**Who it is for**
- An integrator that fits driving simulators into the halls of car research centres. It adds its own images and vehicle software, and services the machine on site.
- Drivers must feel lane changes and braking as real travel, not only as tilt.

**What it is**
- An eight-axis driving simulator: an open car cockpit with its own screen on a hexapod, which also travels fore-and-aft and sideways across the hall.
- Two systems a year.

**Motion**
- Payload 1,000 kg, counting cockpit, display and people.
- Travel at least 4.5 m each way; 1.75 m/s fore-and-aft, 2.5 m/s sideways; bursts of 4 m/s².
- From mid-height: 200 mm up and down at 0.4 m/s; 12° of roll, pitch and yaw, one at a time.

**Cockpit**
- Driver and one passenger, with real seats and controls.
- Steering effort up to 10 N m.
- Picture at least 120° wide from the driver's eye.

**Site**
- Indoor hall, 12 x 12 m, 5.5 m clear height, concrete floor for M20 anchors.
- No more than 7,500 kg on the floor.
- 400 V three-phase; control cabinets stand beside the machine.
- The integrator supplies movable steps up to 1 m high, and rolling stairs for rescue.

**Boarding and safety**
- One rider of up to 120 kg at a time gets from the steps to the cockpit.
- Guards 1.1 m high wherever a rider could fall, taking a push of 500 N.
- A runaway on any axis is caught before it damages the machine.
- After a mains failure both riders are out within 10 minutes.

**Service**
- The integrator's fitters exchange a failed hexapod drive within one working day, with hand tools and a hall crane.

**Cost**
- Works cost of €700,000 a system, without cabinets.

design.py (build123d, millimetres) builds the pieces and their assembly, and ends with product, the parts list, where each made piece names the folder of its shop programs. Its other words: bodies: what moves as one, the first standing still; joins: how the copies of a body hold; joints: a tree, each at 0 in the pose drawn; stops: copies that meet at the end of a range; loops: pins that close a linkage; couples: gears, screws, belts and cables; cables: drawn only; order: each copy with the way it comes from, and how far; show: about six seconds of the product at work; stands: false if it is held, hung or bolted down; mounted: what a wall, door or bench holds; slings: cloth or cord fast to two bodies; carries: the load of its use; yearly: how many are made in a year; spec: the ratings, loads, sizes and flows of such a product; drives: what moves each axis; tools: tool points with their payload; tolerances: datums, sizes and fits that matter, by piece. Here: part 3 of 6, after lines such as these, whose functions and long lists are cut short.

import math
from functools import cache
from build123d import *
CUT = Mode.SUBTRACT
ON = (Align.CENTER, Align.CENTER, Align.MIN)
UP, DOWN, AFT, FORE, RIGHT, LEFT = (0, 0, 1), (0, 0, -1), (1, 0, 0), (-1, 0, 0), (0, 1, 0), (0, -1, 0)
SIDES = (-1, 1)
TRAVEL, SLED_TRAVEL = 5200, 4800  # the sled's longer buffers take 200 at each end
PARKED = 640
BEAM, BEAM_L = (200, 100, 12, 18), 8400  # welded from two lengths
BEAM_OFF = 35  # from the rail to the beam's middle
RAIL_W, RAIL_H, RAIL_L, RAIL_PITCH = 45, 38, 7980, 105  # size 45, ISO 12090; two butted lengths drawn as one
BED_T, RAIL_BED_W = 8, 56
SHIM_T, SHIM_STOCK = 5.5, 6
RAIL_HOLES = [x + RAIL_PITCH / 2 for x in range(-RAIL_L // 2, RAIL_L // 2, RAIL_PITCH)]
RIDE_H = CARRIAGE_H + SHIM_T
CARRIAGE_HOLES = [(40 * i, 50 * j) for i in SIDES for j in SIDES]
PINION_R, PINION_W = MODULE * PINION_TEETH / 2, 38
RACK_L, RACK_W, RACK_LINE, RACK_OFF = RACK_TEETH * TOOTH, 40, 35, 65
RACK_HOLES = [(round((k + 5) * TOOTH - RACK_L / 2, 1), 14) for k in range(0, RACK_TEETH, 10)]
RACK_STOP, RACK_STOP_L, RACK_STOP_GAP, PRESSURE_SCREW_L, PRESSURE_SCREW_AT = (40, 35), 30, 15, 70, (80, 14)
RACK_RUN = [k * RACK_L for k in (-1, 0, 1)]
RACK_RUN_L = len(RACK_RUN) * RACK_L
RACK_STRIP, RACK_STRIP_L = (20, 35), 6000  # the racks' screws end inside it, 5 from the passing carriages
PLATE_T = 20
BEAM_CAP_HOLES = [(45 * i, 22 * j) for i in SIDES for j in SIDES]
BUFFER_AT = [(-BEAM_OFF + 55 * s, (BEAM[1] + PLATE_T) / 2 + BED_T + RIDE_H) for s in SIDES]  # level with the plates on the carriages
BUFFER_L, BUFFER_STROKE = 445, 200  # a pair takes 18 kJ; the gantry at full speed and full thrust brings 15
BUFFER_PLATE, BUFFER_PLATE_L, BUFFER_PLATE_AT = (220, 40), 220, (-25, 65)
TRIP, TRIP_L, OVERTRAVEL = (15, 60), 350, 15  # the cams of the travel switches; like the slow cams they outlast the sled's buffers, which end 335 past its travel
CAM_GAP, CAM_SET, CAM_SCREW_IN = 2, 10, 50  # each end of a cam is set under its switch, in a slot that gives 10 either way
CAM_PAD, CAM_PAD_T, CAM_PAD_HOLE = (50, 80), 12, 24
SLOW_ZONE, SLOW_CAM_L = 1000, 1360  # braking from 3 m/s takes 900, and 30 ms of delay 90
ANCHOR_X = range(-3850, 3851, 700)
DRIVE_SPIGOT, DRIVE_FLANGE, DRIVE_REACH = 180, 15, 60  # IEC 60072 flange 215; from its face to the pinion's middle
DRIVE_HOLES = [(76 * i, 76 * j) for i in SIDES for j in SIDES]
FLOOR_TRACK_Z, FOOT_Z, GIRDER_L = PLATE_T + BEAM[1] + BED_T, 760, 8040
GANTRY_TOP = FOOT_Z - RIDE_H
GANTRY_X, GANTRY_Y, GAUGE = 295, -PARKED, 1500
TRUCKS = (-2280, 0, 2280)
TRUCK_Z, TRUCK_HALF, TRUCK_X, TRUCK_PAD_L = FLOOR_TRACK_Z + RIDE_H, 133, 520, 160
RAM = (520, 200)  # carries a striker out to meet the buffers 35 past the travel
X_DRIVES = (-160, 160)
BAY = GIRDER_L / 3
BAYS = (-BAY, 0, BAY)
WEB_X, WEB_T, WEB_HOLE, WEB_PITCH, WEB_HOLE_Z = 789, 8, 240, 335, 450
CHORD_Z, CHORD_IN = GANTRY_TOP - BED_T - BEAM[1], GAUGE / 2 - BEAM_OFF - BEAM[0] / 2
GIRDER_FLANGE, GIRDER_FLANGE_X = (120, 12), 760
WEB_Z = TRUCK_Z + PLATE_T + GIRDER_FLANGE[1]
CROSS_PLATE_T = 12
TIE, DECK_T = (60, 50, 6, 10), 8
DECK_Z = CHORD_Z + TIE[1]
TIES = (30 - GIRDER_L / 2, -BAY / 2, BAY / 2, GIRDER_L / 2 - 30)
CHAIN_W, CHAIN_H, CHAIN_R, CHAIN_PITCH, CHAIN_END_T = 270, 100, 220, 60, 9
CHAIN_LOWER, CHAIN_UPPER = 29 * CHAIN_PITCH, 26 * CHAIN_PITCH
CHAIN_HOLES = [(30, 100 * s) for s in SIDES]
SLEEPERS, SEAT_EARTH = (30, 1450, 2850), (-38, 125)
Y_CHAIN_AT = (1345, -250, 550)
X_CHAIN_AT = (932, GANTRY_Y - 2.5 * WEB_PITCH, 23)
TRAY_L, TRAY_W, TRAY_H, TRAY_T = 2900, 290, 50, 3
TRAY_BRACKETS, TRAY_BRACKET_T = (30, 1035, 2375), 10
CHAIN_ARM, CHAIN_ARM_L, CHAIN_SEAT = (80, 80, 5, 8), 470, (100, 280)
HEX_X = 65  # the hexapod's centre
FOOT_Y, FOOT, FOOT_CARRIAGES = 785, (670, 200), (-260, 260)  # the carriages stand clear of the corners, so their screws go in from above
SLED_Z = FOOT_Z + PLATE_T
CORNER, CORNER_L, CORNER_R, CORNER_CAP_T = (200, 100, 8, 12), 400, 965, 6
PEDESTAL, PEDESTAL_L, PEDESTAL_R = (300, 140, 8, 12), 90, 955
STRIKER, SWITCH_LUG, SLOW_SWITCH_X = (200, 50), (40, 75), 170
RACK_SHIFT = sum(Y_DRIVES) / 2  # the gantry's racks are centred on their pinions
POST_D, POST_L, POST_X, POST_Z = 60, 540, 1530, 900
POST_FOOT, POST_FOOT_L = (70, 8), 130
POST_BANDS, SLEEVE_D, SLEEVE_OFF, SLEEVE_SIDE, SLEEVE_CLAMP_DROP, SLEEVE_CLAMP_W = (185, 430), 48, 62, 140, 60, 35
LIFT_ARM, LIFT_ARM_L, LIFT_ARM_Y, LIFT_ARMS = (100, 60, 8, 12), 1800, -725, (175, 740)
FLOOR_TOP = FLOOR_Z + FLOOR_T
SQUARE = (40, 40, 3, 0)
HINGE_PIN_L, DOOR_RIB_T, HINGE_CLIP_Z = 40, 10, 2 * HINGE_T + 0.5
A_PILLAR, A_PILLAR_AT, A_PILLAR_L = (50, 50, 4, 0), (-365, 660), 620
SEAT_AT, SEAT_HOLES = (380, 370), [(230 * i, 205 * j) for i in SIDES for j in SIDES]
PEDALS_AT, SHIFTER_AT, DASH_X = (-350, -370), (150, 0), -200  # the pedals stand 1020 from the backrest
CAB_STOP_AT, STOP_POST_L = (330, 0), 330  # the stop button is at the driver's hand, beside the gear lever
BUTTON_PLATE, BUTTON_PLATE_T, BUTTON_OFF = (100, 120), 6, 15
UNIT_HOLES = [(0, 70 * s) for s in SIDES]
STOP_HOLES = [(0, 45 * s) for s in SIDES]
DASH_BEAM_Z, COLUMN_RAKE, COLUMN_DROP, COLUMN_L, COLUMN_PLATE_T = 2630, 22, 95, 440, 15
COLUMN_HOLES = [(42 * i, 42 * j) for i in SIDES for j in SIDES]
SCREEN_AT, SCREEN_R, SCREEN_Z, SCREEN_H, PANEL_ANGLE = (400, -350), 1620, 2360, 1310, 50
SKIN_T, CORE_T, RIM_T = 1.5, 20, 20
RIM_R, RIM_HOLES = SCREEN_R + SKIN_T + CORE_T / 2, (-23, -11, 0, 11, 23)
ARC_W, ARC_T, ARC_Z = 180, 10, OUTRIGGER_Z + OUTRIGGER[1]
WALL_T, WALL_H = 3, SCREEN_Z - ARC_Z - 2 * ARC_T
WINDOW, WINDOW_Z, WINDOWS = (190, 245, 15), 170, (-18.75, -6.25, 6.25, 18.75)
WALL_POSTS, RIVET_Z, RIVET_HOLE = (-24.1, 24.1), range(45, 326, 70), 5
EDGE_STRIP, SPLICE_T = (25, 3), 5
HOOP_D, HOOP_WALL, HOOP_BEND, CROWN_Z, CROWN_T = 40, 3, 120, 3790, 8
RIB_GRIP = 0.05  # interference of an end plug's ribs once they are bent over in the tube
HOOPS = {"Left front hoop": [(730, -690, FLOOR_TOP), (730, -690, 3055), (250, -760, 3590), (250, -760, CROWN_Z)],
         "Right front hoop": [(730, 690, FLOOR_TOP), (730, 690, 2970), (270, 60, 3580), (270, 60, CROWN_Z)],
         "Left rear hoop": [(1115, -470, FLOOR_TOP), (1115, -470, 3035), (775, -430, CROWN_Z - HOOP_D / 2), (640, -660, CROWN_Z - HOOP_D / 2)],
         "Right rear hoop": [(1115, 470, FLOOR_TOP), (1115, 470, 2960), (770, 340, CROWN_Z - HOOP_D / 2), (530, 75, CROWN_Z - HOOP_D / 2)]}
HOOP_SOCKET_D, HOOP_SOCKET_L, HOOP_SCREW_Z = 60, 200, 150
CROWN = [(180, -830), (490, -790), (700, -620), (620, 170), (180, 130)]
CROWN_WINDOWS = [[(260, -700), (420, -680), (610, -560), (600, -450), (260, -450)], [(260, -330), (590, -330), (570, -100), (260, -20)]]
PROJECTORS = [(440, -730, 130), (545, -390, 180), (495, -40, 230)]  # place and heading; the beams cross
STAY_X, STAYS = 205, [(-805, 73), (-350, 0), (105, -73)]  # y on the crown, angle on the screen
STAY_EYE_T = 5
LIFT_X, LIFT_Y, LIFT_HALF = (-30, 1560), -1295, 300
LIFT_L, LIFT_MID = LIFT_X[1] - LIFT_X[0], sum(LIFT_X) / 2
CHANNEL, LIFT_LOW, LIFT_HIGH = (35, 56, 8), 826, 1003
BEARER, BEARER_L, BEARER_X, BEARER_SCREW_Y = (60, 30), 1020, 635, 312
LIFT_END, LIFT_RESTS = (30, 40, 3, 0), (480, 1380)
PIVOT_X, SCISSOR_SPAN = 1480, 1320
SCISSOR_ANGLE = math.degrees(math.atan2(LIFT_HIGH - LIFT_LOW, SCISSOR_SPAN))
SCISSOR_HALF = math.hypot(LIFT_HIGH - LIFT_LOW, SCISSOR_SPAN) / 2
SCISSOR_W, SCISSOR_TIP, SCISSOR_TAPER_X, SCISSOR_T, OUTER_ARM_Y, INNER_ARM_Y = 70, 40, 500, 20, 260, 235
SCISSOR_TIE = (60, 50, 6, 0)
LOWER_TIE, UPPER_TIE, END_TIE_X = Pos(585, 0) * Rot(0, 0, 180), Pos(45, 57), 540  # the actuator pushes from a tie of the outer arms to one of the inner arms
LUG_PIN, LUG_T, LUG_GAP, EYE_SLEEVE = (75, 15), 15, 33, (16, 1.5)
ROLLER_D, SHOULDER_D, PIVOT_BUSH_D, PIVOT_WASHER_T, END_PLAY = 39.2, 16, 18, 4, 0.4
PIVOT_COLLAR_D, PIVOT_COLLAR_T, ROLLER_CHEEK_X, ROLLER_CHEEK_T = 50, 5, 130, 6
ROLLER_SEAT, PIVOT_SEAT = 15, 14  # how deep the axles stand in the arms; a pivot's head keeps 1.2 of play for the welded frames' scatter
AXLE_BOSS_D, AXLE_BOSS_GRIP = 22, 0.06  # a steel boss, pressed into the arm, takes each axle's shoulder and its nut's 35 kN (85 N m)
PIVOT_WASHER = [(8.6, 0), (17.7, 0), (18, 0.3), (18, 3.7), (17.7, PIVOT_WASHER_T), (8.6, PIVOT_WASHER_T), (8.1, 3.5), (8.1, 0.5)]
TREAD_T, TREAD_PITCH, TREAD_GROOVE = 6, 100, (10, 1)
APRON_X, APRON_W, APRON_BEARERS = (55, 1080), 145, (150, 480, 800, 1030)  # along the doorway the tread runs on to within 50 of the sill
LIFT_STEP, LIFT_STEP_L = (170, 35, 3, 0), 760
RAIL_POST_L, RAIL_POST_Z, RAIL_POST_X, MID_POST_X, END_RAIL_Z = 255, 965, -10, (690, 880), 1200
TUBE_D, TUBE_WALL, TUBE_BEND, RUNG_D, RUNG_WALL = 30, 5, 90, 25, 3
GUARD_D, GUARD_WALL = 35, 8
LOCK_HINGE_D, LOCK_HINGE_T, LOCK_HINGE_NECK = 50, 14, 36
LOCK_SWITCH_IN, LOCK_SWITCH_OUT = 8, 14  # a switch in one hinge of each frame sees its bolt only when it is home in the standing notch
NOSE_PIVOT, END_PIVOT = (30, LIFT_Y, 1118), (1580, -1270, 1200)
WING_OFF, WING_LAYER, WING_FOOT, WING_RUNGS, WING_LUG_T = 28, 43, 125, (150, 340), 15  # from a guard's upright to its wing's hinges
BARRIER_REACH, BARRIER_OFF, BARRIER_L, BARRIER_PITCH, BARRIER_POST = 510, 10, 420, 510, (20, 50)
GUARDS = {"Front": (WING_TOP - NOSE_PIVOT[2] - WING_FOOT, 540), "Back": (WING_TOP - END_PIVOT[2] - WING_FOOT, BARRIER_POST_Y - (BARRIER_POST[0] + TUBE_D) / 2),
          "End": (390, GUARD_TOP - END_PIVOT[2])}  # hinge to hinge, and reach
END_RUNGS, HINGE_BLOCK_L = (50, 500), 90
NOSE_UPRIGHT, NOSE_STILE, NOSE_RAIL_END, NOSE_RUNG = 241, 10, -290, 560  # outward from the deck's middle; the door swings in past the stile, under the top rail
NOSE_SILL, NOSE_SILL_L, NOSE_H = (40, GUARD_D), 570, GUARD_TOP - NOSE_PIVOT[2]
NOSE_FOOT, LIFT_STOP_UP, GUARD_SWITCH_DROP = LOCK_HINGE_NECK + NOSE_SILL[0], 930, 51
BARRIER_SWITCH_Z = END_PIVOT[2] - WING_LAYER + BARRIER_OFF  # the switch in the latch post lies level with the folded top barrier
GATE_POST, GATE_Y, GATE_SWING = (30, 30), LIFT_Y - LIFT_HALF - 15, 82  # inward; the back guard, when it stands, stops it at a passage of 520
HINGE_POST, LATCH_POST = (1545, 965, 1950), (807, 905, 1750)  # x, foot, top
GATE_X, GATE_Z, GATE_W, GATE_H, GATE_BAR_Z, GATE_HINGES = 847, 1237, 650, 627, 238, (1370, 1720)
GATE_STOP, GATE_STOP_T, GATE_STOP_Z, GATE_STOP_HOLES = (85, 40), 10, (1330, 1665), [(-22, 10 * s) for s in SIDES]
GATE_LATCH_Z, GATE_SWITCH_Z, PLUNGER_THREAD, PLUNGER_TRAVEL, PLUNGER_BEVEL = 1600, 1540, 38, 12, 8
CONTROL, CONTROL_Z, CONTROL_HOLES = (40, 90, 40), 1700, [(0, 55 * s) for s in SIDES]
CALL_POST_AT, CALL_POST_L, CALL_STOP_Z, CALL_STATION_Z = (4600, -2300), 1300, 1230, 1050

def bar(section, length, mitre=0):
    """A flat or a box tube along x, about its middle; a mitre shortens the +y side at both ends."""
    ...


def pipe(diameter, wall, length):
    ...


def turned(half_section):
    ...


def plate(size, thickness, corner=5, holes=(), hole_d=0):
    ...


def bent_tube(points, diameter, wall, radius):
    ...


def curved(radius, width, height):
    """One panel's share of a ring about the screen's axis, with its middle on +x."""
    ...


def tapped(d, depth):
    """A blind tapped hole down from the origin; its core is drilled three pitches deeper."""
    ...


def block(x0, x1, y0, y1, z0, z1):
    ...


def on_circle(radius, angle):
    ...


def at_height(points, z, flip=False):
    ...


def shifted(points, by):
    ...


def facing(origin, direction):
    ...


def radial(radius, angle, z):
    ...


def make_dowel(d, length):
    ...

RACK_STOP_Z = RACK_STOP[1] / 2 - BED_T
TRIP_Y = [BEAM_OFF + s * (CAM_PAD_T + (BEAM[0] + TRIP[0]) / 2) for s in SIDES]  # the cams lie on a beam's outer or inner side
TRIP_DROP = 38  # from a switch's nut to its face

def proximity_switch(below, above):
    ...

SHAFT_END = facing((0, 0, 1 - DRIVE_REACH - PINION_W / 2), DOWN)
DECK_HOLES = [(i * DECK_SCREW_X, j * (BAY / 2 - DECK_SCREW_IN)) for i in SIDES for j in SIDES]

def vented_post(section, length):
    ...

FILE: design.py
def make_hinge_pin():
    with BuildPart() as pin:
        add(make_dowel(10, HINGE_PIN_L))
        with Locations((0, 0, HINGE_CLIP_Z)):
            add(pipe(12, 2, 1.05), mode=CUT)
    return pin.part


def make_hinge_clip():
    with BuildPart() as clip:
        add(pipe(16, 4, 1))
        add(block(0, 9, -3.26, 3.26, 0, 1), mode=CUT)
    return clip.part


# ---------------------------------------------------------------- driver's place

def make_seat():
    with BuildPart() as seat:
        with BuildSketch(Plane.XZ) as side:
            Polygon((-260, 60), (330, 60), (500, 800), (400, 820), (250, 230), (-260, 290), align=None)
            fillet(side.vertices(), 40)
        extrude(amount=180, both=True)
        for s in SIDES:
            with Locations((0, s * SEAT_HOLES[-1][1], 0)):
                Box(520, 30, 12, align=ON)
                with Locations((0, -s * 15, 12)):
                    Box(340, 60, 230, align=ON)  # side bolsters
        with Locations(*at_height(SEAT_HOLES, 0)):
            Hole(4.5, 12)
    return seat.part


def make_stop_post():
    return vented_post(SQUARE, STOP_POST_L)


def make_button_plate():
    return plate(BUTTON_PLATE, BUTTON_PLATE_T, 10, shifted(STOP_HOLES, (BUTTON_OFF, 0)), 6)


def make_pedal_box():
    with BuildPart() as pedals:
        add(plate((120, 340), 12, 10, UNIT_HOLES, 9))
        with BuildSketch(*[Plane.XZ.offset(y) for y in (-125, 0, 125)]):
            Polygon((10, 12), (50, 12), (-40, 220), (-58, 212), align=None)
        extrude(amount=30, both=True)
    return pedals.part


def make_gear_lever():
    with BuildPart() as lever:
        add(plate((160, 170), 12, 10, UNIT_HOLES, 9))
        add(turned([(0, 12), (52, 12), (52, 240), (12, 320), (9, 400), (24, 415), (24, 445), (14, 460), (0, 460)]))
    return lever.part


COLUMN = Pos(A_PILLAR_AT[0], -SEAT_AT[1], DASH_BEAM_Z) * Rot(0, 90 - COLUMN_RAKE, 0) * Pos(COLUMN_DROP, 0, SQUARE[0] / 2)  # z up the column, from its plate


def make_dashboard():
    with BuildPart() as dash:
        with BuildSketch(Plane.XZ) as side:
            Polygon((-60, 470), (90, 500), (130, 620), (90, 720), (-60, 705), align=None)
            fillet(side.vertices(), 25)
        extrude(amount=620, both=True)
        add(block(-50, 60, -50, 50, 0, 520))
        add(plate((120, 180), 12, 10, UNIT_HOLES, 9))
        with Locations(Pos(-DASH_X, 0, -FLOOR_TOP) * COLUMN):
            Hole(35)
    return dash.part


DASH_BEAM_L = 2 * A_PILLAR_AT[1] - A_PILLAR[0]


def make_dash_beam():
    return vented_post(SQUARE, DASH_BEAM_L)


def make_column_plate():
    with BuildPart() as mount:
        with BuildSketch():
            with Locations((-25, 0)):
                RectangleRounded(2 * COLUMN_DROP, 130, 10)
            Circle(30.5, mode=CUT)
            with Locations(*COLUMN_HOLES):
                Circle(4.5, mode=CUT)
        extrude(amount=COLUMN_PLATE_T)
    return mount.part


def make_steering_motor():
    with BuildPart() as motor:
        with Locations((0, 0, -230)):
            add(plate((110, 110), 230, 12))
        Cylinder(30, 300, align=ON)
        Cylinder(12.53, 300, align=ON, mode=CUT)
        with Locations(*COLUMN_HOLES):
            add(tapped(8, 20), mode=CUT)
    return motor.part


def make_steering_shaft():
    with BuildPart() as shaft:
        with Locations((0, 0, 0.1)):
            Cylinder(12.5, COLUMN_L - 20.1, align=ON)
        with BuildSketch(Plane.XY.offset(COLUMN_L - 20)):
            RegularPolygon(9, 6, major_radius=False)
        extrude(amount=19)
        with Locations((0, 0, COLUMN_L - 1)):
            add(tapped(8, 20), mode=CUT)
    return shaft.part


def make_steering_wheel():
    with BuildPart() as wheel:
        Torus(170, 16)
        with Locations((0, 0, -20)):
            Cylinder(55, 30, align=ON)
        with PolarLocations(105, 3):
            Box(120, 36, 12)
        with BuildSketch():
            RegularPolygon(9.03, 6, major_radius=False)
        extrude(amount=-20, mode=CUT)
        Hole(4.5)
    return wheel.part


# ---------------------------------------------------------------- screen, hoops and projectors

RIM_POINTS = [on_circle(RIM_R, a) for a in RIM_HOLES]


def make_girder_arc():
    with BuildPart() as arc:
        add(curved(SCREEN_R - 8, ARC_W + 8, ARC_T))
        with Locations(*RIM_POINTS):
            Hole(4.5)
    return arc.part


def make_window_wall():
    with BuildPart() as wall:
        add(curved(SCREEN_R, WALL_T, WALL_H))
        with BuildSketch(*[Plane.YZ.rotated((0, 0, a)).offset(SCREEN_R) for a in WINDOWS]):
            with Locations((0, WINDOW_Z)):
                RectangleRounded(*WINDOW)
        extrude(amount=10, both=True, mode=CUT)
        with Locations(*[radial(SCREEN_R, a, z) for a in WALL_POSTS for z in RIVET_Z]):
            Hole(RIVET_HOLE / 2, 10)
    return wall.part


def make_screen_post():
    return vented_post(SQUARE, WALL_H)


def make_wall_post():
    with BuildPart() as post:
        add(bar(SQUARE, WALL_H))
        with Locations(*[(z - WALL_H / 2, 0, SQUARE[1] / 2) for z in RIVET_Z]):
            Hole(RIVET_HOLE / 2, SQUARE[2])
    return post.part


def make_wall_rivet():
    grip = WALL_T + SQUARE[2]
    return turned([(0, -grip - 5), (2.6, -grip - 5), (3.5, -grip - 2), (3.5, -grip), (2.4, -grip), (2.4, 0), (5, 0), (5, 0.7), (3.2, 1.6), (1.5, 2), (1.5, 0.6), (0, 0.6)])


def make_screen_rim():
    with BuildPart() as rim:
        add(curved(SCREEN_R + SKIN_T, CORE_T, RIM_T))
        with Locations(*RIM_POINTS):
            Hole(4)
    return rim.part


def make_screen_face():
    return curved(SCREEN_R, SKIN_T, SCREEN_H)


def make_screen_core():
    return curved(SCREEN_R + SKIN_T, CORE_T, SCREEN_H - 2 * RIM_T)


def make_screen_back():
    return curved(SCREEN_R + SKIN_T + CORE_T, SKIN_T, SCREEN_H)


def make_edge_strip():
    return bar(EDGE_STRIP, SCREEN_H)


SPLICE_HALF = on_circle(RIM_R, PANEL_ANGLE / 2 - RIM_HOLES[-1])


def make_splice_plate():
    return plate((24, 2 * SPLICE_HALF[1] + 30), SPLICE_T, 8, [(0, s * SPLICE_HALF[1]) for s in SIDES], 9)


def hoop_path(name):
    return [tuple(v - foot for v, foot in zip(point, HOOPS[name][0])) for point in HOOPS[name]]


def make_left_front_hoop():
    return bent_tube(hoop_path("Left front hoop"), HOOP_D, HOOP_WALL, HOOP_BEND)


def make_right_front_hoop():
    return bent_tube(hoop_path("Right front hoop"), HOOP_D, HOOP_WALL, HOOP_BEND)


def make_left_rear_hoop():
    return bent_tube(hoop_path("Left rear hoop"), HOOP_D, HOOP_WALL, HOOP_BEND)


def make_right_rear_hoop():
    return bent_tube(hoop_path("Right rear hoop"), HOOP_D, HOOP_WALL, HOOP_BEND)


HOOP_SOCKET_WALL = (HOOP_SOCKET_D - HOOP_D - 1) / 2


def make_hoop_socket():
    with BuildPart() as socket:
        add(pipe(HOOP_SOCKET_D, HOOP_SOCKET_WALL, HOOP_SOCKET_L))
        with Locations(radial(HOOP_SOCKET_D / 2, 0, HOOP_SCREW_Z)):
            Hole(5, 15)
    return socket.part


def make_crown_plate():
    with BuildPart() as crown:
        with BuildSketch() as outline:
            Polygon(*CROWN, align=None)
            for window in CROWN_WINDOWS:
                Polygon(*window, align=None, mode=CUT)
            fillet(outline.vertices(), 20)
            with Locations(*[p[:2] for p in PROJECTORS]):
                Circle(5.5, mode=CUT)
            with Locations(*[(STAY_X, y) for y, _ in STAYS]):
                Circle(4, mode=CUT)
        extrude(amount=CROWN_T)
    return crown.part


def make_projector():
    """It hangs under its mount and shines along +x."""
    with BuildPart() as projector:
        add(block(-110, 110, -125, 125, -150, -50))
        fillet(projector.edges(), 18)
        add(turned([(0, -50), (18, -50), (18, -8), (35, -8), (35, 0), (0, 0)]))
        with Locations(facing((100, -65, -110), AFT)):
            add(turned([(0, -30), (46, -30), (46, 40), (38, 40), (36, 32), (0, 36)]))
        add(block(-111, -104, -100, 100, -110, -70), mode=CUT)  # connector panel
        with BuildSketch(Plane.YZ.offset(-104)):
            with Locations((-70, -90), (-30, -90)):
                Rectangle(30, 13)  # video sockets
            with Locations((55, -90)), GridLocations(22, 18, 3, 2):
                Circle(5)
        extrude(amount=-5)
        with Locations((0, 0, -150)), GridLocations(16, 1, 6, 1):
            Box(6, 110, 6, mode=CUT)  # vents
        add(tapped(10, 25), mode=CUT)
    return projector.part


def tube_plug(diameter, wall):
    r, ribs = diameter / 2 - 0.2, (diameter + RIB_GRIP) / 2 - wall
    return turned([(0, 0), (ribs - 3, 0), (ribs - 3, -14), (ribs - 1, -14), (ribs, -12), (ribs, 0), (r, 0), (r, 3), (r - 2, 5), (0, 5)])  # its ribs as they lie in the tube


def make_hoop_plug():
    return tube_plug(HOOP_D, HOOP_WALL)


def stay_ends(y, angle):
    x_rim, y_rim = shifted([on_circle(RIM_R, 180 + angle)], SCREEN_AT)[0]
    return Vector(STAY_X, y, CROWN_Z + CROWN_T), Vector(x_rim, y_rim, SCREEN_Z + SCREEN_H)


def make_stay(y, angle):
    high, low = stay_ends(y, angle)
    span, drop = math.hypot(low.X - high.X, low.Y - high.Y), low.Z - high.Z
    start, end = Vector(60, 0, 2.5), Vector(span - 45, 0, drop + 2.5)
    with BuildPart() as stay:
        add(block(-12, 64, -12, 12, 0, STAY_EYE_T))
        add(block(span - 49, span + 12, -12, 12, drop, drop + STAY_EYE_T))
        with Locations(facing(start, end - start)):
            Cylinder(4, (end - start).length, align=ON)
            Cylinder(11, 90, align=ON)  # turnbuckle
        with Locations(facing(end + (start - end).normalized() * 10, start - end)):
            Cylinder(8, 60, align=ON)  # swaged end
        with Locations((0, 0, 0), (span, 0, drop)):
            Hole(4.5, 10)
    return stay.part


# ---------------------------------------------------------------- boarding lift

def make_lift_channel():
    """Along x, with its back on y = 0 and its flanges toward +y."""
    width, height, wall = CHANNEL
    with BuildPart() as channel:
        add(block(-LIFT_L / 2, LIFT_L / 2, 0, width, -height / 2, height / 2))
        add(block(-LIFT_L / 2, LIFT_L / 2, wall, width, wall - height / 2, height / 2 - wall), mode=CUT)
        with Locations(facing((PIVOT_X - LIFT_MID, 0, 0), LEFT)):
            Hole(SHOULDER_D / 2)
    return channel.part


LIFT_END_L = 2 * (LIFT_HALF - CHANNEL[2])
BEARER_SCREW_X = [x + s * 25 for x in LIFT_ARMS for s in SIDES]
BEARER_Y = LIFT_HALF - CHANNEL[0] + BEARER[0] / 2


def make_lift_end_tube():
    return vented_post(LIFT_END, LIFT_END_L)


LIFT_REST_L = LIFT_HIGH - LIFT_LOW - CHANNEL[1]


def make_lift_rest():
    return bar(LIFT_END, LIFT_REST_L)


def make_lift_bearer():
    with BuildPart() as bearer:
        add(bar(BEARER, BEARER_L))
        with Locations(*[(x - BEARER_X, BEARER_Y - BEARER_SCREW_Y) for x in BEARER_SCREW_X]):
            Hole(4.5)
    return bearer.part


def make_lift_step():
    with BuildPart() as step:
        add(bar(LIFT_STEP, LIFT_STEP_L))
        with Locations(facing((PIVOT_X - LIFT_X[1] + LIFT_STEP_L / 2, 0, 0), LEFT)):
            Hole(13)  # the pivot screw goes in through here
    return step.part


def make_step_cheek():
    with BuildPart() as cheek:
        with BuildSketch() as outline:
            Polygon((-180, -20), (-40, -28), (175, -25), (175, 25), (-150, 25), (-180, 18), align=None)
            fillet(outline.vertices(), 5)
            with Locations((-130, 0), (-30, 0)):
                Circle(9, mode=CUT)
        extrude(amount=6)
    return cheek.part


def make_roller_cheek():
    with BuildPart() as cheek:
        with BuildSketch() as outline:
            Polygon((0, 0), (170, 0), (170, 60), (50, 70), (0, 40), align=None)
            fillet(outline.vertices().filter_by_position(Axis.Y, 20, 80), 25)
            with Locations((135, 30)):
                Circle(7, mode=CUT)
        extrude(amount=ROLLER_CHEEK_T)
    return cheek.part


def make_pivot_collar():
    return pipe(PIVOT_COLLAR_D, (PIVOT_COLLAR_D - PIVOT_BUSH_D - 0.5) / 2, PIVOT_COLLAR_T)


def scissor_arm(pivots, hump=()):
    with BuildPart() as arm:
        with BuildSketch() as outline:
            half = [(SCISSOR_TAPER_X, -SCISSOR_W / 2), (SCISSOR_HALF + 22, -SCISSOR_TIP / 2), (SCISSOR_HALF + 22, SCISSOR_TIP / 2), (SCISSOR_TAPER_X, SCISSOR_W / 2)]
            Polygon(*half, *hump, *[(-x, -y) for x, y in half], align=None)
            fillet([corner for corner in outline.vertices() if abs(corner.X) != SCISSOR_TAPER_X], 18)
        extrude(amount=SCISSOR_T)
        with Locations(*[(x, 0) for x in (-SCISSOR_HALF, *pivots)]):
            Hole(AXLE_BOSS_D / 2)
        if 0 not in pivots:
            Hole(PIVOT_BUSH_D / 2)
    return arm.part


def make_outer_arm():
    return scissor_arm([SCISSOR_HALF])


def make_left_inner_arm():
    x, y, _ = UPPER_TIE.position
    return scissor_arm([0, SCISSOR_HALF], [(x + 90, SCISSOR_W / 2), (x + 38, y + 32), (x - 38, y + 32), (x - 90, SCISSOR_W / 2)])


def make_right_inner_arm():
    with BuildPart() as arm:
        add(make_left_inner_arm())
        mirror(about=Plane.XZ, mode=Mode.REPLACE)
    return arm.part


def boss_section(seat):
    r, bore, top = (AXLE_BOSS_D + AXLE_BOSS_GRIP) / 2, SHOULDER_D / 2, SCISSOR_T
    return [(6.55, 0), (r - 0.5, 0), (r, 1.5), (r, top - 0.3), (r - 0.3, top), (bore + 0.3, top), (bore, top - 0.3), (bore, top - seat), (6.25, top - seat), (6.25, 0.3)]


def make_roller_boss():
    return turned(boss_section(ROLLER_SEAT))


def make_pivot_boss():
    return turned(boss_section(PIVOT_SEAT))


def make_eye_sleeve():
    return pipe(*EYE_SLEEVE, LUG_GAP)


def make_pivot_bush():
    return pipe(PIVOT_BUSH_D + 0.06, 1.03, SCISSOR_T)


def make_outer_tie():
    return vented_post(SCISSOR_TIE, 2 * (OUTER_ARM_Y - SCISSOR_T))


def make_inner_tie():
    return vented_post(SCISSOR_TIE, 2 * (INNER_ARM_Y - SCISSOR_T))


def make_actuator_lug():
    """Its origin is the middle of the tie that it is welded to."""
    (x, y), root = LUG_PIN, SCISSOR_TIE[0] / 2
    with BuildPart() as lug:
        with BuildSketch() as outline:
            Polygon((root, -22), (x + 18, y - 18), (x + 18, y + 22), (root, 22), align=None)
            fillet(outline.vertices().group_by(Axis.X)[-1], 12)
            with Locations(LUG_PIN):
                Circle(6.25, mode=CUT)
        extrude(amount=LUG_T)
    return lug.part


def roller_section(arm_y):
    length, r, bore = LIFT_HALF - CHANNEL[2] - arm_y - 1, ROLLER_D / 2, SHOULDER_D / 2 + 0.1
    return [(bore + 0.5, 0), (r - 1, 0), (r, 1), (r, length - 1), (r - 1, length), (12.5, length), (12.5, length - 11.5), (bore, length - 11.5), (bore, 0.5)]


def make_short_roller():
    return turned(roller_section(OUTER_ARM_Y))


def make_long_roller():
    return turned(roller_section(INNER_ARM_Y))

def make_pivot_washer():
    return turned(PIVOT_WASHER)


SCISSOR = Pos(PIVOT_X - SCISSOR_SPAN / 2, LIFT_Y, (LIFT_LOW + LIFT_HIGH) / 2) * Rot(90, 0, 0)  # x along the lift, y up
OUTER_ARMS, INNER_ARMS = SCISSOR * Rot(0, 0, -SCISSOR_ANGLE), SCISSOR * Rot(0, 0, SCISSOR_ANGLE)
ACTUATOR_ENDS = [(tie * Pos(*LUG_PIN)).position for tie in (OUTER_ARMS * LOWER_TIE, INNER_ARMS * UPPER_TIE)]
ACTUATOR_L = (ACTUATOR_ENDS[1] - ACTUATOR_ENDS[0]).length


def make_lift_actuator():
    with BuildPart() as actuator:
        add(block(-15, 15, -16, 16, -15, 45))
        add(block(-38.5, 38.5, -38.5, 110.5, 45, 100))
        add(turned([(0, 100), (30, 100), (30, 335), (15.05, 335), (15.05, 105), (0, 105)]))
        with Locations((0, 71, 100)):
            Cylinder(38, 150, align=ON)
        with Locations(facing((0, 0, 0), LEFT)):
            Hole(EYE_SLEEVE[0] / 2 + 0.1, 20)
    return actuator.part


def make_lift_actuator_rod():
    with BuildPart() as rod:
        add(turned([(0, 110), (15, 110), (15, ACTUATOR_L + 14), (0, ACTUATOR_L + 14)]))
        with Locations(facing((0, 0, ACTUATOR_L), LEFT)):
            Cylinder(13, 32)
            Hole(EYE_SLEEVE[0] / 2 + 0.1, 20)
    return rod.part


TREAD_LINES = [k * TREAD_PITCH for k in range(-11, 11)]
TREAD_HALF, APRON_ENDS = LIFT_HALF - 5, [x - LIFT_MID for x in APRON_X]
TREAD = [(-LIFT_L / 2, -TREAD_HALF), (LIFT_L / 2, -TREAD_HALF), (LIFT_L / 2, TREAD_HALF), (APRON_ENDS[1], TREAD_HALF),
         (APRON_ENDS[1], LIFT_HALF + APRON_W), (APRON_ENDS[0], LIFT_HALF + APRON_W), (APRON_ENDS[0], TREAD_HALF), (-LIFT_L / 2, TREAD_HALF)]


def make_tread_plate():
    with BuildPart() as tread:
        with BuildSketch() as outline:
            Polygon(*TREAD, align=None)
            fillet(outline.vertices().group_by(Axis.Y)[-1], 30)
            with Locations((MID_POST_X[1] - LIFT_MID, LIFT_HALF + 30)):
                RectangleRounded(SQUARE[0] + 8, 68, 4, mode=CUT)  # round the post and its cable
        extrude(amount=TREAD_T)
        for turn in (45, -45):
            with Locations(*[Pos(x, 0, TREAD_T) * Rot(0, 0, turn) for x in TREAD_LINES]):
                Box(LIFT_L, TREAD_GROOVE[0], 2 * TREAD_GROOVE[1], mode=CUT)
    return tread.part


APRON_BEARER_L = APRON_W - 10


def make_apron_bearer():
    return bar(LIFT_END, APRON_BEARER_L)


def make_rail_post():
    with BuildPart() as post:
        add(bar(SQUARE, RAIL_POST_L))
        with Locations(*[facing((s * (RAIL_POST_L / 2 - 22), -SQUARE[0] / 2, 0), LEFT) for s in SIDES]):
            Hole(5, SQUARE[2])
    return post.part


def make_switch_post():
    with BuildPart() as post:
        add(make_rail_post())
        with Locations(facing((NOSE_PIVOT[2] - WING_LAYER - RAIL_POST_Z - RAIL_POST_L / 2, 0, 0), RIGHT)):
            Hole(6)  # M12 x 1
    return post.part


def make_post_plug():
    bore = SQUARE[0] - 2 * SQUARE[2]
    with BuildPart() as plug:
        add(plate(SQUARE[:2], 4, 2))
        with BuildSketch():
            RectangleRounded(bore, bore, 1)  # its ribs as they lie in the tube
            Rectangle(bore - 5, bore - 5, mode=CUT)
        extrude(amount=-14)
    return plug.part


def make_rail_plug():
    return tube_plug(TUBE_D, TUBE_WALL)


def make_guard_plug():
    return tube_plug(GUARD_D, GUARD_WALL)


def make_guard_switch():
    return proximity_switch(GUARD_SWITCH_DROP, 14)


def make_hinge_block():
    return bar(SQUARE[:2], HINGE_BLOCK_L)


LOCK_PORT_X = (TUBE_D + LOCK_HINGE_T) / 2
LOCK_PORTS = [facing(Vector(LOCK_PORT_X, 0) + Vector(way) * LOCK_HINGE_D / 2, way) for way in (LEFT, DOWN)]  # one at each notch


def make_lock_switch():
    with BuildPart() as switch:
        add(turned([(0, -LOCK_SWITCH_IN), (4, -LOCK_SWITCH_IN), (4, LOCK_SWITCH_OUT), (0, LOCK_SWITCH_OUT)]))
        with BuildSketch():
            RegularPolygon(5, 6, major_radius=False)
        extrude(amount=5)
    return switch.part


def make_lock_hinge_base():
    """About x; its outer face is welded to a post."""
    with BuildPart() as base:
        add(block(TUBE_D / 2, TUBE_D / 2 + LOCK_HINGE_T, 0, 29, -24, -14))
        add(block(-8, TUBE_D / 2, 22, 29, -24, -14))  # the arm lies on this stop, and stands against its twin
        mirror(about=Plane((0, 0, 0), z_dir=(0, 1, -1)))
        with Locations(facing((TUBE_D / 2, 0, 0), AFT)):
            add(turned([(0, -TUBE_D - 6), (7.95, -TUBE_D - 6), (7.95, 0), (LOCK_HINGE_D / 2, 0), (LOCK_HINGE_D / 2, LOCK_HINGE_T), (0, LOCK_HINGE_T)]))  # the release button stands out inward
        with Locations(*LOCK_PORTS):
            Hole(4, LOCK_SWITCH_IN + 3)
    return base.part


def make_lock_hinge_arm():
    with BuildPart() as arm:
        with Locations(facing((0, 0, 0), RIGHT)):
            neck, shank = LOCK_HINGE_NECK, GUARD_D / 2 - GUARD_WALL - 0.25
            add(turned([(0, 0), (14, 0), (14, neck - 6), (19, neck - 6), (19, neck), (shank, neck), (shank, neck + 40), (0, neck + 40)]))
        with Locations(facing((0, 0, 0), AFT)):
            Cylinder(LOCK_HINGE_D / 2, TUBE_D - 0.2)
            Hole(8)
    return arm.part


def guard_path(name):
    width, height = GUARDS[name]
    return [(-width / 2, LOCK_HINGE_NECK, 0), (-width / 2, height, 0), (width / 2, height, 0), (width / 2, LOCK_HINGE_NECK, 0)]


def guard(name):
    return bent_tube(guard_path(name), TUBE_D, TUBE_WALL, TUBE_BEND)


def make_front_guard():
    return guard("Front")


def make_back_guard():
    return guard("Back")


def make_end_guard():
    return bent_tube(guard_path("End"), GUARD_D, GUARD_WALL, TUBE_BEND)


def make_barrier():
    return pipe(TUBE_D, TUBE_WALL, BARRIER_L - LOCK_HINGE_NECK)


def make_barrier_post():
    return bar(BARRIER_POST, BARRIER_PITCH + LOCK_HINGE_D)


NOSE_PATH = [(NOSE_UPRIGHT, NOSE_FOOT, 0), (NOSE_UPRIGHT, NOSE_H, 0), (NOSE_RAIL_END, NOSE_H, 0)]
NOSE_HINGE_X = LIFT_HALF - LOCK_HINGE_T - TUBE_D / 2


def make_nose_guard():
    return bent_tube(NOSE_PATH, GUARD_D, GUARD_WALL, TUBE_BEND)


def make_nose_sill():
    with BuildPart() as sill:
        add(bar(NOSE_SILL, NOSE_SILL_L))
        with Locations(*[facing((s * NOSE_HINGE_X, 0, 0), RIGHT) for s in SIDES]):
            Hole(TUBE_D / 2 - TUBE_WALL)  # for the hinges' shanks
    return sill.part


def make_nose_stile():
    with BuildPart() as stile:
        add(pipe(GUARD_D, GUARD_WALL, NOSE_H - NOSE_FOOT - 8))
        with Locations(facing((0, 0, NOSE_H - NOSE_FOOT), AFT)):
            Hole(GUARD_D / 2)
    return stile.part


def make_wing_lug():
    """Its origin lies on the wing's hinge line; its notch is welded round the guard's upright."""
    with BuildPart() as lug:
        with BuildSketch():
            SlotCenterPoint((WING_OFF / 2, WING_LAYER / 2), (0, 0), LOCK_HINGE_D - 4)
            split(bisect_by=Plane((WING_OFF, WING_LAYER, 0), z_dir=(-WING_OFF, -WING_LAYER, 0)).offset(8))
            with Locations((WING_OFF, WING_LAYER)):
                Circle(GUARD_D / 2, mode=CUT)
        extrude(amount=WING_LUG_T)
    return lug.part


def rung(span, tube_d=TUBE_D):
    """A tube along z, notched at both ends to lie between two tubes that are span apart."""
    with BuildPart() as tube:
        with Locations((0, 0, 8)):
            add(pipe(RUNG_D, RUNG_WALL, span - 16))
        with Locations(facing((0, 0, 0), RIGHT), facing((0, 0, span), RIGHT)):
            Hole(tube_d / 2)
    return tube.part


def make_front_rung():
    return rung(GUARDS["Front"][0])


def make_back_rung():
    return rung(GUARDS["Back"][0])


def make_end_rung():
    return rung(GUARDS["End"][0], GUARD_D)


def make_nose_rung():
    return rung(NOSE_UPRIGHT - NOSE_STILE, GUARD_D)


def make_gate_rung():
    return rung(GATE_W)


def make_end_rail():
    return pipe(TUBE_D, TUBE_WALL, 2 * LIFT_HALF)


GATE_PATH = [(0, 0, 0), (GATE_W / 2, 0, 0), (GATE_W / 2, GATE_H, 0), (0, GATE_H, 0)]


def make_gate_bow():
    with BuildPart() as bow:
        add(bent_tube(GATE_PATH, TUBE_D, TUBE_WALL, TUBE_BEND))
        with Locations(facing(((GATE_W + TUBE_D) / 2, GATE_LATCH_Z - GATE_Z, 0), AFT)):
            Hole(6, TUBE_D / 2)  # for the latch's pin
    return bow.part


def make_hinge_post():
    with BuildPart() as post:
        add(bar(GATE_POST, HINGE_POST[2] - HINGE_POST[1]))
        with Locations(*[facing((CONTROL_Z + z - sum(HINGE_POST[1:]) / 2, 0, -GATE_POST[1] / 2), DOWN) for _, z in CONTROL_HOLES]):
            add(tapped(6, 15), mode=CUT)
    return post.part


def make_latch_post():
    middle = sum(LATCH_POST[1:]) / 2
    with BuildPart() as post:
        add(bar(GATE_POST, LATCH_POST[2] - LATCH_POST[1]))
        with Locations((GATE_LATCH_Z - middle, 0)):
            Hole(10)  # M20 x 1.5
        with Locations((GATE_SWITCH_Z - middle, 0), facing((BARRIER_SWITCH_Z - middle, 0, 0), RIGHT)):
            Hole(6)  # M12 x 1
        with Locations(*[facing((z + up - middle, -GATE_POST[0] / 2, 0), LEFT) for z in GATE_STOP_Z for _, up in GATE_STOP_HOLES]):
            add(tapped(6, 18), mode=CUT)
    return post.part


def control_box():
    with BuildPart() as box:
        add(plate((20, CONTROL[1] + 40), 4, 4, CONTROL_HOLES, 6.6))
        add(plate(CONTROL[:2], CONTROL[2]))
    return box.part


def make_lift_control():
    width, _, depth = CONTROL
    with BuildPart() as station:
        add(control_box())
        with Locations(*[facing((width / 2, up, depth / 2), AFT) for up in (-30, -8)]):
            Cylinder(8, 2, align=ON)  # down and up
        with Locations(facing((width / 2, 24, depth / 2), AFT)):
            add(turned([(0, 0), (9, 0), (9, 10), (15, 10), (15, 18), (10, 22), (0, 22)]))  # the stop's mushroom, in reach with the guards folded too
    return station.part


def make_call_station():
    with BuildPart() as station:
        add(control_box())
        with Locations((0, 0, CONTROL[2])), GridLocations(1, 28, 1, 3):
            Cylinder(10, 3, align=ON)  # up, down and the key
    return station.part


def make_call_post():
    with BuildPart() as post:
        add(bar(CHAIN_ARM, CALL_POST_L))
        for z, holes in ((CALL_STOP_Z, STOP_HOLES), (CALL_STATION_Z, CONTROL_HOLES)):
            with Locations(*[(z + up - PLATE_T - CALL_POST_L / 2, 0, -CHAIN_ARM[1] / 2) for _, up in holes]):
                Hole(3, CHAIN_ARM[2])
    return post.part


def make_plunger_body():
    with BuildPart() as body:
        with Locations((0, 0, -PLUNGER_THREAD)):
            Cylinder(10, PLUNGER_THREAD, align=ON)
        with BuildSketch():
            RegularPolygon(11, 6, major_radius=False)
        extrude(amount=10)
        Hole(5.03)
    return body.part


def make_plunger_pin():
    tip = -PLUNGER_THREAD - PLUNGER_TRAVEL
    with BuildPart() as pin:
        add(turned([(0, tip), (5, tip), (5, 10.3), (10, 10.3), (11, 22), (16.5, 29), (16.5, 35), (9, 42), (0, 42.3)]))
        with BuildSketch(Plane.YZ):  # the closing gate pushes it back by this bevel
            Polygon((4 - PLUNGER_BEVEL, tip - 1), (6, tip - 1), (6, tip + PLUNGER_BEVEL + 1), align=None)
        extrude(amount=6, both=True, mode=CUT)
    return pin.part


def make_gate_stop():
    return plate(GATE_STOP, GATE_STOP_T, 18, GATE_STOP_HOLES, 6.6)


def make_gate_hinge_pin():
    with BuildPart() as half:
        add(turned([(0, -30), (8, -30), (8, 0), (4.95, 0), (4.95, 22), (0, 22)]))
        add(block(-9, 0, -5, 5, -30, 0))
    return half.part


def make_gate_hinge_socket():
    with BuildPart() as half:
        Cylinder(8, 30, align=ON)
        add(block(0, 9, -3, 3, 0, 30))
        Cylinder(5, 24, align=ON, mode=CUT)
    return half.part


# ---------------------------------------------------------------- putting it together

PLACES, BODIES = {}, {"floor": []}
JOINS, JOINTS, LOOPS, COUPLES, DRIVES, STOPS, SLINGS, MOUNTED = [], [], [], [], [], [], [], []
ALONG_Y, OVER = Rot(0, 0, 90), Rot(180, 0, 0)
UPRIGHT, ON_XZ, ON_YZ = Rot(0, -90, 0), Plane.XZ.location, Plane.YZ.location


def join(how, copies, others):
    JOINS.extend([a, b, how] for a in copies for b in others)


def joint(name, kind, on, moves, at, axis, **more):
    JOINTS.append({"name": name, "type": kind, "on": on, "moves": moves, "at": at, "axis": axis, **more})


def heading(frame, way):
    return (frame * Pos(way)).position - frame.position


class Bench:
    """The steps that build one sub-assembly; places and ways are given in its own frame."""

    def __init__(self, name, body, frame=Pos()):
        self.name, self.body, self.frame, self.steps = name, body, frame, []

    def aside(self, name, body=None, frame=Pos()):
        return Bench(f"{self.name} {name}", body or self.body, self.frame * frame)

    def copy(self, piece, place, body=None):
        PLACES.setdefault(piece, []).append(self.frame * place)
        name = f"{piece}-{len(PLACES[piece])}"
        BODIES.setdefault(body or self.body, []).append(name)
        return name

    def step(self, copies, way=UP, travel=50, then=None):
        way = heading(self.frame, way)
        move = {"path": [way * travel, heading(self.frame, then)]} if then else {"from": way, "travel": travel}
        self.steps.append({"put": list(copies), **(move if any("put" in step for step in self.steps) else {})})
        return copies

    def put(self, piece, places=Pos(), way=UP, travel=50, then=None, body=None, **joins):
        copies = self.step([self.copy(piece, place, body) for place in (places if isinstance(places, list) else [places])], way, travel, then)
        for how, others in joins.items():
            join(how, copies, others)
        return copies

    def pour(self, piece, places, onto):
        copies = [self.copy(piece, place) for place in places]
        self.steps.append({"put": copies, "in_place": "poured"})
        join("glue", copies, onto)

    def unit(self, fixed, moving, body, place, way=UP, travel=50, moved=Pos()):
        return self.step([self.copy(fixed, place), self.copy(moving, place * moved, body)], way, travel)

    def screws(self, d, length, places, body=None, then=None):
        return self.put(f"Screw M{d}x{length}", places, heading(places[0], UP), length + 1, then, body)

    def take(self, other, way=UP, travel=50, then=None):
        self.steps.append({"group": other.name, "steps": other.steps})
        self.step(["@" + other.name], way, travel, then)


def height(z):
    return Pos(0, 0, z)


def end_face(s, x):
    return Plane((s * x, 0, 0), x_dir=RIGHT, z_dir=(s, 0, 0)).location


BEAM_AT = Pos(0, BEAM_OFF, -BED_T - BEAM[1] / 2)
FLOOR_TRACKS = [Pos(GANTRY_X - PARKED, GANTRY_Y + y, FLOOR_TRACK_Z) for y in TRUCKS]
GANTRY_TRACKS = [Pos(GANTRY_X + s * GAUGE / 2, GANTRY_Y, GANTRY_TOP) * Rot(0, 0, 90 * s) for s in SIDES]
FLOOR_RACK, GANTRY_RACK = Plane((0, RACK_OFF, 0), x_dir=FORE, z_dir=RIGHT).location, Pos(-RACK_SHIFT, RACK_OFF, SHIM_T)
X_CHAIN, Y_CHAIN = Pos(X_CHAIN_AT), Pos(Y_CHAIN_AT) * ALONG_Y
FLOOR_CAMS = [("Slow cam", TRUCK_X, -1), ("Trip cam", TRUCK_X, -1), None]  # for each track: the cam, where its switch rides, and on which side
GANTRY_CAMS = [("Slow cam", -FOOT_Y - SLOW_SWITCH_X, -1, SLED_TRAVEL), ("Trip cam", 0, 1, SLED_TRAVEL)]
CHAIN_END = Pos(CHAIN_LOWER - CHAIN_UPPER, 0, 2 * CHAIN_R)
SEAT_UNDER_CHAIN = CHAIN_END * Pos(CHAIN_HOLES[0][0], 0, -PLATE_T)
SEAT_UNDER_TRAY, ON_SEAT = Pos(SLEEPERS[0], 0, -TRAY_T - PLATE_T), Pos(*SEAT_EARTH, PLATE_T)
RACK_SCREWS = at_height([(run + x, y) for run in RACK_RUN for x, y in RACK_HOLES], RACK_W - 9)


def weld_rail_beam(bench, lengths=("Rail beam", "Rail beam")):
    beam = []
    for s, piece in zip(SIDES, lengths):
        beam += bench.put(piece, BEAM_AT * Pos(s * BEAM_L / 4, 0), (s, 0, 0), weld=beam)
        bench.put("Beam cap", BEAM_AT * end_face(s, BEAM_L / 2), (s, 0, 0), weld=beam[-1:])
    return beam


def fit_rail(bench, track, beam):
    bench.pour("Rail bed", [track * height(-BED_T)], beam)
    bench.put("Profile rail", track)
    bench.screws(12, 45, [track * Pos(x, 0, RAIL_H - 17) for x in RAIL_HOLES])


def rack_ends(middle):
    return [facing((middle + s * RACK_RUN_L / 2, *PRESSURE_SCREW_AT), (s, 0, 0)) for s in SIDES]


def fit_racks(bench, track, line, bed, beam, screw_l):
    bench.pour(bed, [track * Pos(line.position.X, RACK_OFF + RACK_W / 2, -BED_T)], beam)
    racks = [bench.put("Rack", track * line * Pos(run, 0))[0] for run in RACK_RUN]
    bench.screws(8, screw_l, [track * line * at for at in RACK_SCREWS])
    for end in rack_ends(line.position.X):
        screw = bench.aside(f"pressure screw {len(PLACES.get('Pressure screw', ())) + 1}", frame=track * end)
        screw.put("Pressure screw", height(PRESSURE_SCREW_L))
        screw.put("Nut M12", height(RACK_STOP_GAP + RACK_STOP_L), DOWN, PRESSURE_SCREW_L)
        bench.take(screw, heading(track * end, UP))
    return racks[1]


def weld_rack_stops(bench, beam, middle=0):
    for s, length in zip(SIDES, beam):
        bench.put("Rack stop", Pos(middle + s * (RACK_STOP_GAP + (RACK_RUN_L + RACK_STOP_L) / 2), PRESSURE_SCREW_AT[0], RACK_STOP_Z), weld=[length])


def cam_seats(piece, switch_x, side, travel=TRAVEL):
    """For each end of a track, the place of a cam on the beam's outer (-1) or inner (1) side, and those of its two screws."""
    length, start = (TRIP_L, OVERTRAVEL) if piece == "Trip cam" else (SLOW_CAM_L, -SLOW_ZONE)
    y, z = BEAM_OFF + side * (BEAM[0] / 2 + CAM_PAD_T), RIDE_H + PLATE_T - TRIP_DROP - CAM_GAP - TRIP[1] / 2
    seats = [Plane((switch_x + s * ((travel + length) / 2 + start), y, z), x_dir=(-side, 0, 0), z_dir=(0, side, 0)).location for s in SIDES]
    return [(seat, [seat * Pos(s * (length / 2 - CAM_SCREW_IN), 0) for s in SIDES]) for seat in seats]


def weld_cam_pads(bench, beam, cams):
    for length, (_, screws) in zip(beam, cam_seats(*cams)):
        bench.put("Cam pad", [at * Pos(0, -CAM_PAD_HOLE, -CAM_PAD_T) for at in screws], weld=[length])


def set_cams(bench, track, cams):
    seats = cam_seats(*cams)
    bench.put(cams[0], [track * seat for seat, _ in seats])
    washers = [track * at * height(TRIP[0]) for _, screws in seats for at in screws]
    bench.put("Cam washer", washers)
    bench.screws(10, 30, [at * height(2) for at in washers])


def fit_buffers(bench, track, piece="Table buffer", length=BUFFER_L):
    half = BUFFER_PLATE[1] / 2
    for s in SIDES:
        end, way = track * BEAM_AT * Pos(s * (BEAM_L / 2 + PLATE_T + half), 0) * ON_YZ, heading(track, (s, 0, 0))
        stop = bench.aside(f"{bench.body} end stop {s + 2}", frame=end)
        stop.put("Buffer plate", Pos(BUFFER_PLATE_AT))
        stop.put(piece, at_height(BUFFER_AT, -s * half, flip=s > 0), (0, 0, -s))
        bench.take(stop, way, length + 10)
        bench.screws(16, 60, [end * at for at in at_height(BEAM_CAP_HOLES, s * half, flip=s < 0)])


def fit_table_drive(bench, axis, line, along):
    """A geared motor whose pinion stands this far along the line of racks."""
    body = f"pinion {len(PLACES.get('Pinion', ())) + 1}"
    flange, rolled = line * Pos(along, RACK_LINE + PINION_R, RACK_W / 2 + DRIVE_REACH), Rot(0, 0, -math.degrees(along / PINION_R))
    drive = bench.aside(body, frame=flange)
    motor = drive.unit("Table motor", "Table motor shaft", body, Pos(), moved=rolled)
    pinion = drive.put("Pinion", rolled * height(-DRIVE_REACH), DOWN, body=body)
    drive.put("Pinion washer", SHAFT_END * height(1), DOWN, body=body)
    drive.screws(20, 40, [SHAFT_END * height(9)], body)
    bench.take(drive, heading(flange, UP), 130)
    bench.screws(12, 30, [flange * at for at in at_height(DRIVE_HOLES, DRIVE_FLANGE)], then=heading(flange, (0, 0, 650)))
    joint(body, "hinge", bench.body, body, flange.position, heading(flange, UP))
    return motor, {"follows": body, "drive": axis, "ratio": math.degrees(1 / PINION_R), "between": pinion, "unit": True}


def mesh(couple, rack):
    COUPLES.append({**couple, "between": couple["between"] + [rack]})


def fit_chain(bench, frame, moving):
    chain = bench.put("Cable chain", frame, then=heading(frame, (1200, 0, 0)), body=moving)
    bench.screws(6, 25, [frame * at for at in at_height(CHAIN_HOLES, CHAIN_END_T)])
    bench.screws(6, 25, [frame * CHAIN_END * at for at in at_height(CHAIN_HOLES, CHAIN_END_T)], moving)
    bench.put("Earth stud", frame * SEAT_UNDER_TRAY * ON_SEAT, travel=20)
    bench.put("Earth stud", frame * SEAT_UNDER_CHAIN * ON_SEAT, travel=105, body=moving)
    return chain[0]


def table_axis(name, on, moves, carriage, chain, travel=TRAVEL):
    joint(name, "slide", on, moves, (carriage * height(RAIL_H / 2)).position, heading(carriage, AFT), range=[-travel / 2 - PARKED, travel / 2 - PARKED], flexes=chain)


def lay_floor_tracks(site):
    racks = {}
    for k, (frame, cams) in enumerate(zip(FLOOR_TRACKS, FLOOR_CAMS)):
        track = site.aside(f"track {k + 1}", frame=frame)
        beam = weld_rail_beam(track)
        for s, length in zip(SIDES, beam):
            MOUNTED.extend(track.put("Anchor plate", [Pos(x, BEAM_OFF, -FLOOR_TRACK_Z) for x in ANCHOR_X if s * x > 0], DOWN, weld=[length]))
        if TRUCKS[k]:
            track.put("Rack strip", Pos(0, RACK_OFF - RACK_STRIP[0] / 2, RACK_STRIP[1] / 2 - BED_T), weld=beam)
            weld_rack_stops(track, beam)
        if cams:
            weld_cam_pads(track, beam, cams)
        site.take(track, travel=200)
        fit_rail(site, frame, beam)
        if TRUCKS[k]:
            racks[k] = fit_racks(site, frame, FLOOR_RACK, "Floor rack bed", beam, 50)
        if cams:
            set_cams(site, frame, cams)
        for s in SIDES:
            site.put("Gantry carriage", frame * Pos(PARKED + s * TRUCK_X, 0), AFT, RAIL_L / 2, body="gantry")
    sleepers = site.put("Chain seat", [X_CHAIN * SEAT_UNDER_TRAY * Pos(x - SLEEPERS[0], 0) for x in SLEEPERS])
    site.put("Chain tray", X_CHAIN, weld=sleepers)
    MOUNTED.extend(sleepers)
    return racks


def weld_gantry():
    frame, middle, chords, webs, flanges = Bench("gantry frame", "gantry"), Pos(GANTRY_X, GANTRY_Y), [], [], {s: [] for s in SIDES}
    for s, track, cams in zip(SIDES, GANTRY_TRACKS, GANTRY_CAMS):
        chord = frame.aside(f"chord {s + 2}", frame=track)
        chords.append(weld_rail_beam(chord) if s > 0 else weld_rail_beam(chord, ("Right rack beam", "Left rack beam"))[::-1])
        weld_cam_pads(chord, chords[-1][::s], cams)
        if s < 0:
            weld_rack_stops(chord, chords[-1][::-1], -RACK_SHIFT)
        frame.take(chord, travel=110)
        webs.append([frame.put("Girder web", middle * Pos(s * (WEB_X + WEB_T / 2) - WEB_T / 2, y, WEB_Z) * ON_YZ, (s, 0, 0), weld=over)[0]
                     for y, over in zip(BAYS, (chords[-1][:1], chords[-1], chords[-1][1:]))])
        for k, end in enumerate(SIDES):
            at = middle * Pos(s * GIRDER_FLANGE_X, end * GIRDER_L / 4, WEB_Z - GIRDER_FLANGE[1] / 2) * ALONG_Y
            flanges[s] += frame.put("Girder flange", at, DOWN, weld=webs[-1][k:k + 2] + flanges[s])
    for y, pair in zip(TRUCKS, zip(*webs)):
        plates = frame.put("Cross plate", [middle * Pos(0, y + at) * ON_XZ for at in (-TRUCK_HALF, TRUCK_HALF + CROSS_PLATE_T)], RIGHT, BEAM_L, weld=pair)
        pads = frame.put("Carriage pad", [middle * Pos(s * TRUCK_X, y, TRUCK_Z) for s in SIDES], DOWN, 100, weld=plates)
        for s, pad in zip(SIDES, pads if y == 0 else ()):
            at = middle * Pos(s * (TRUCK_X + (TRUCK_PAD_L + RAM[0]) / 2), 0, TRUCK_Z)
            ram = frame.put("Gantry ram", at, DOWN, 100, weld=[pad] + flanges[s])
            frame.put("Striker", at * height(PLATE_T / 2) * end_face(s, RAM[0] / 2), (s, 0, 0), weld=ram)
    for y in TIES:
        frame.put("Gantry tie", middle * Pos(0, y, CHORD_Z + TIE[1] / 2), travel=110, weld=[chord[y > 0] for chord in chords])
    side, brackets = GANTRY_X + WEB_X + WEB_T, []
    for y in TRAY_BRACKETS:
        brackets += frame.put("Tray bracket", Pos(side, y + TRAY_BRACKET_T / 2) * ON_XZ, AFT, weld=[webs[1][1 + round((y - GANTRY_Y) / BAY)]])
    tray = frame.put("Chain tray", Y_CHAIN, weld=brackets)
    frame.put("Chain seat", Y_CHAIN * SEAT_UNDER_TRAY, DOWN, weld=tray)
    seat = X_CHAIN * SEAT_UNDER_CHAIN
    arm = frame.put("Chain arm", Pos(side + CHAIN_ARM[0] / 2, X_CHAIN_AT[1], seat.position.Z - CHAIN_ARM[1] / 2) * ALONG_Y, AFT, weld=webs[1][1:2])
    frame.put("Chain seat", seat, AFT, 110, weld=arm)
    frame.put("Travel switch", middle * Pos(TRUCK_X, TRIP_Y[0], TRUCK_Z + PLATE_T))
    frame.put("Slow switch", middle * Pos(TRUCK_X, TRUCKS[0] + TRIP_Y[0], TRUCK_Z + PLATE_T))
    return frame, chords


def build_gantry(site, floor_racks):
    site.body = "gantry"
    frame, chords = weld_gantry()
    site.put("Carriage shim", [Pos(GANTRY_X + s * TRUCK_X, GANTRY_Y + truck, TRUCK_Z - SHIM_T) for truck in TRUCKS for s in SIDES])
    site.take(frame, travel=200)
    site.screws(12, 40, [Pos(GANTRY_X + s * TRUCK_X + x, GANTRY_Y + truck + y, TRUCK_Z + PLATE_T) for truck in TRUCKS for s in SIDES for x, y in CARRIAGE_HOLES])
    for k, rack in floor_racks.items():
        for x in X_DRIVES:
            motor, couple = fit_table_drive(site, "table x", FLOOR_TRACKS[k] * FLOOR_RACK, -PARKED - x)
            mesh(couple, rack)
    # 4870 kg at 5 m/s2 ask 26 kN. Four motors of 26 N m (peak 60) at 10:1 share that; "by" names one of them
    DRIVES.append({"joint": "table x", "by": motor, "rated": 12000, "peak": 28000, "speed": 2000, "brake": True})
    site.put("Deck sheet", [Pos(GANTRY_X, GANTRY_Y + y, DECK_Z) for y in BAYS], travel=60)
    site.screws(6, 16, [at for y in BAYS for at in at_height(shifted(DECK_HOLES, (GANTRY_X, GANTRY_Y + y)), DECK_Z + DECK_T)])
    for track, chord, cams in zip(GANTRY_TRACKS, chords, GANTRY_CAMS):
        fit_rail(site, track, chord)
        set_cams(site, track, cams)
    rack = fit_racks(site, GANTRY_TRACKS[0], GANTRY_RACK, "Gantry rack bed", chords[0][::-1], 60)
    site.body = "floor"
    fit_buffers(site, FLOOR_TRACKS[1])
    table_axis("table x", "floor", "gantry", FLOOR_TRACKS[1] * Pos(PARKED, 0), fit_chain(site, X_CHAIN, "gantry"))
    return rack


def about_hexapod(angle, radius, z):
    return Pos(HEX_X, 0) * Rot(0, 0, angle) * Pos(radius, 0, z)


SLED_FEET = [Pos(GANTRY_X + s * GAUGE / 2, y, FOOT_Z) * ALONG_Y for s, y in ((1, 0), (-1, FOOT_Y), (-1, -FOOT_Y))]
LOWER_PAD_Z = SLED_Z + CORNER[1] + PEDESTAL_L
CHAIN_ARM_Y = (Y_CHAIN * SEAT_UNDER_CHAIN).position.Y
POST_AT = Vector(POST_X, CHAIN_ARM_Y - (CHAIN_ARM[0] + POST_FOOT[0]) / 2, POST_Z)
SLEEVE_CLAMP = Pos(POST_AT) * height(POST_L - SLEEVE_CLAMP_DROP) * Rot(0, 0, SLEEVE_SIDE)
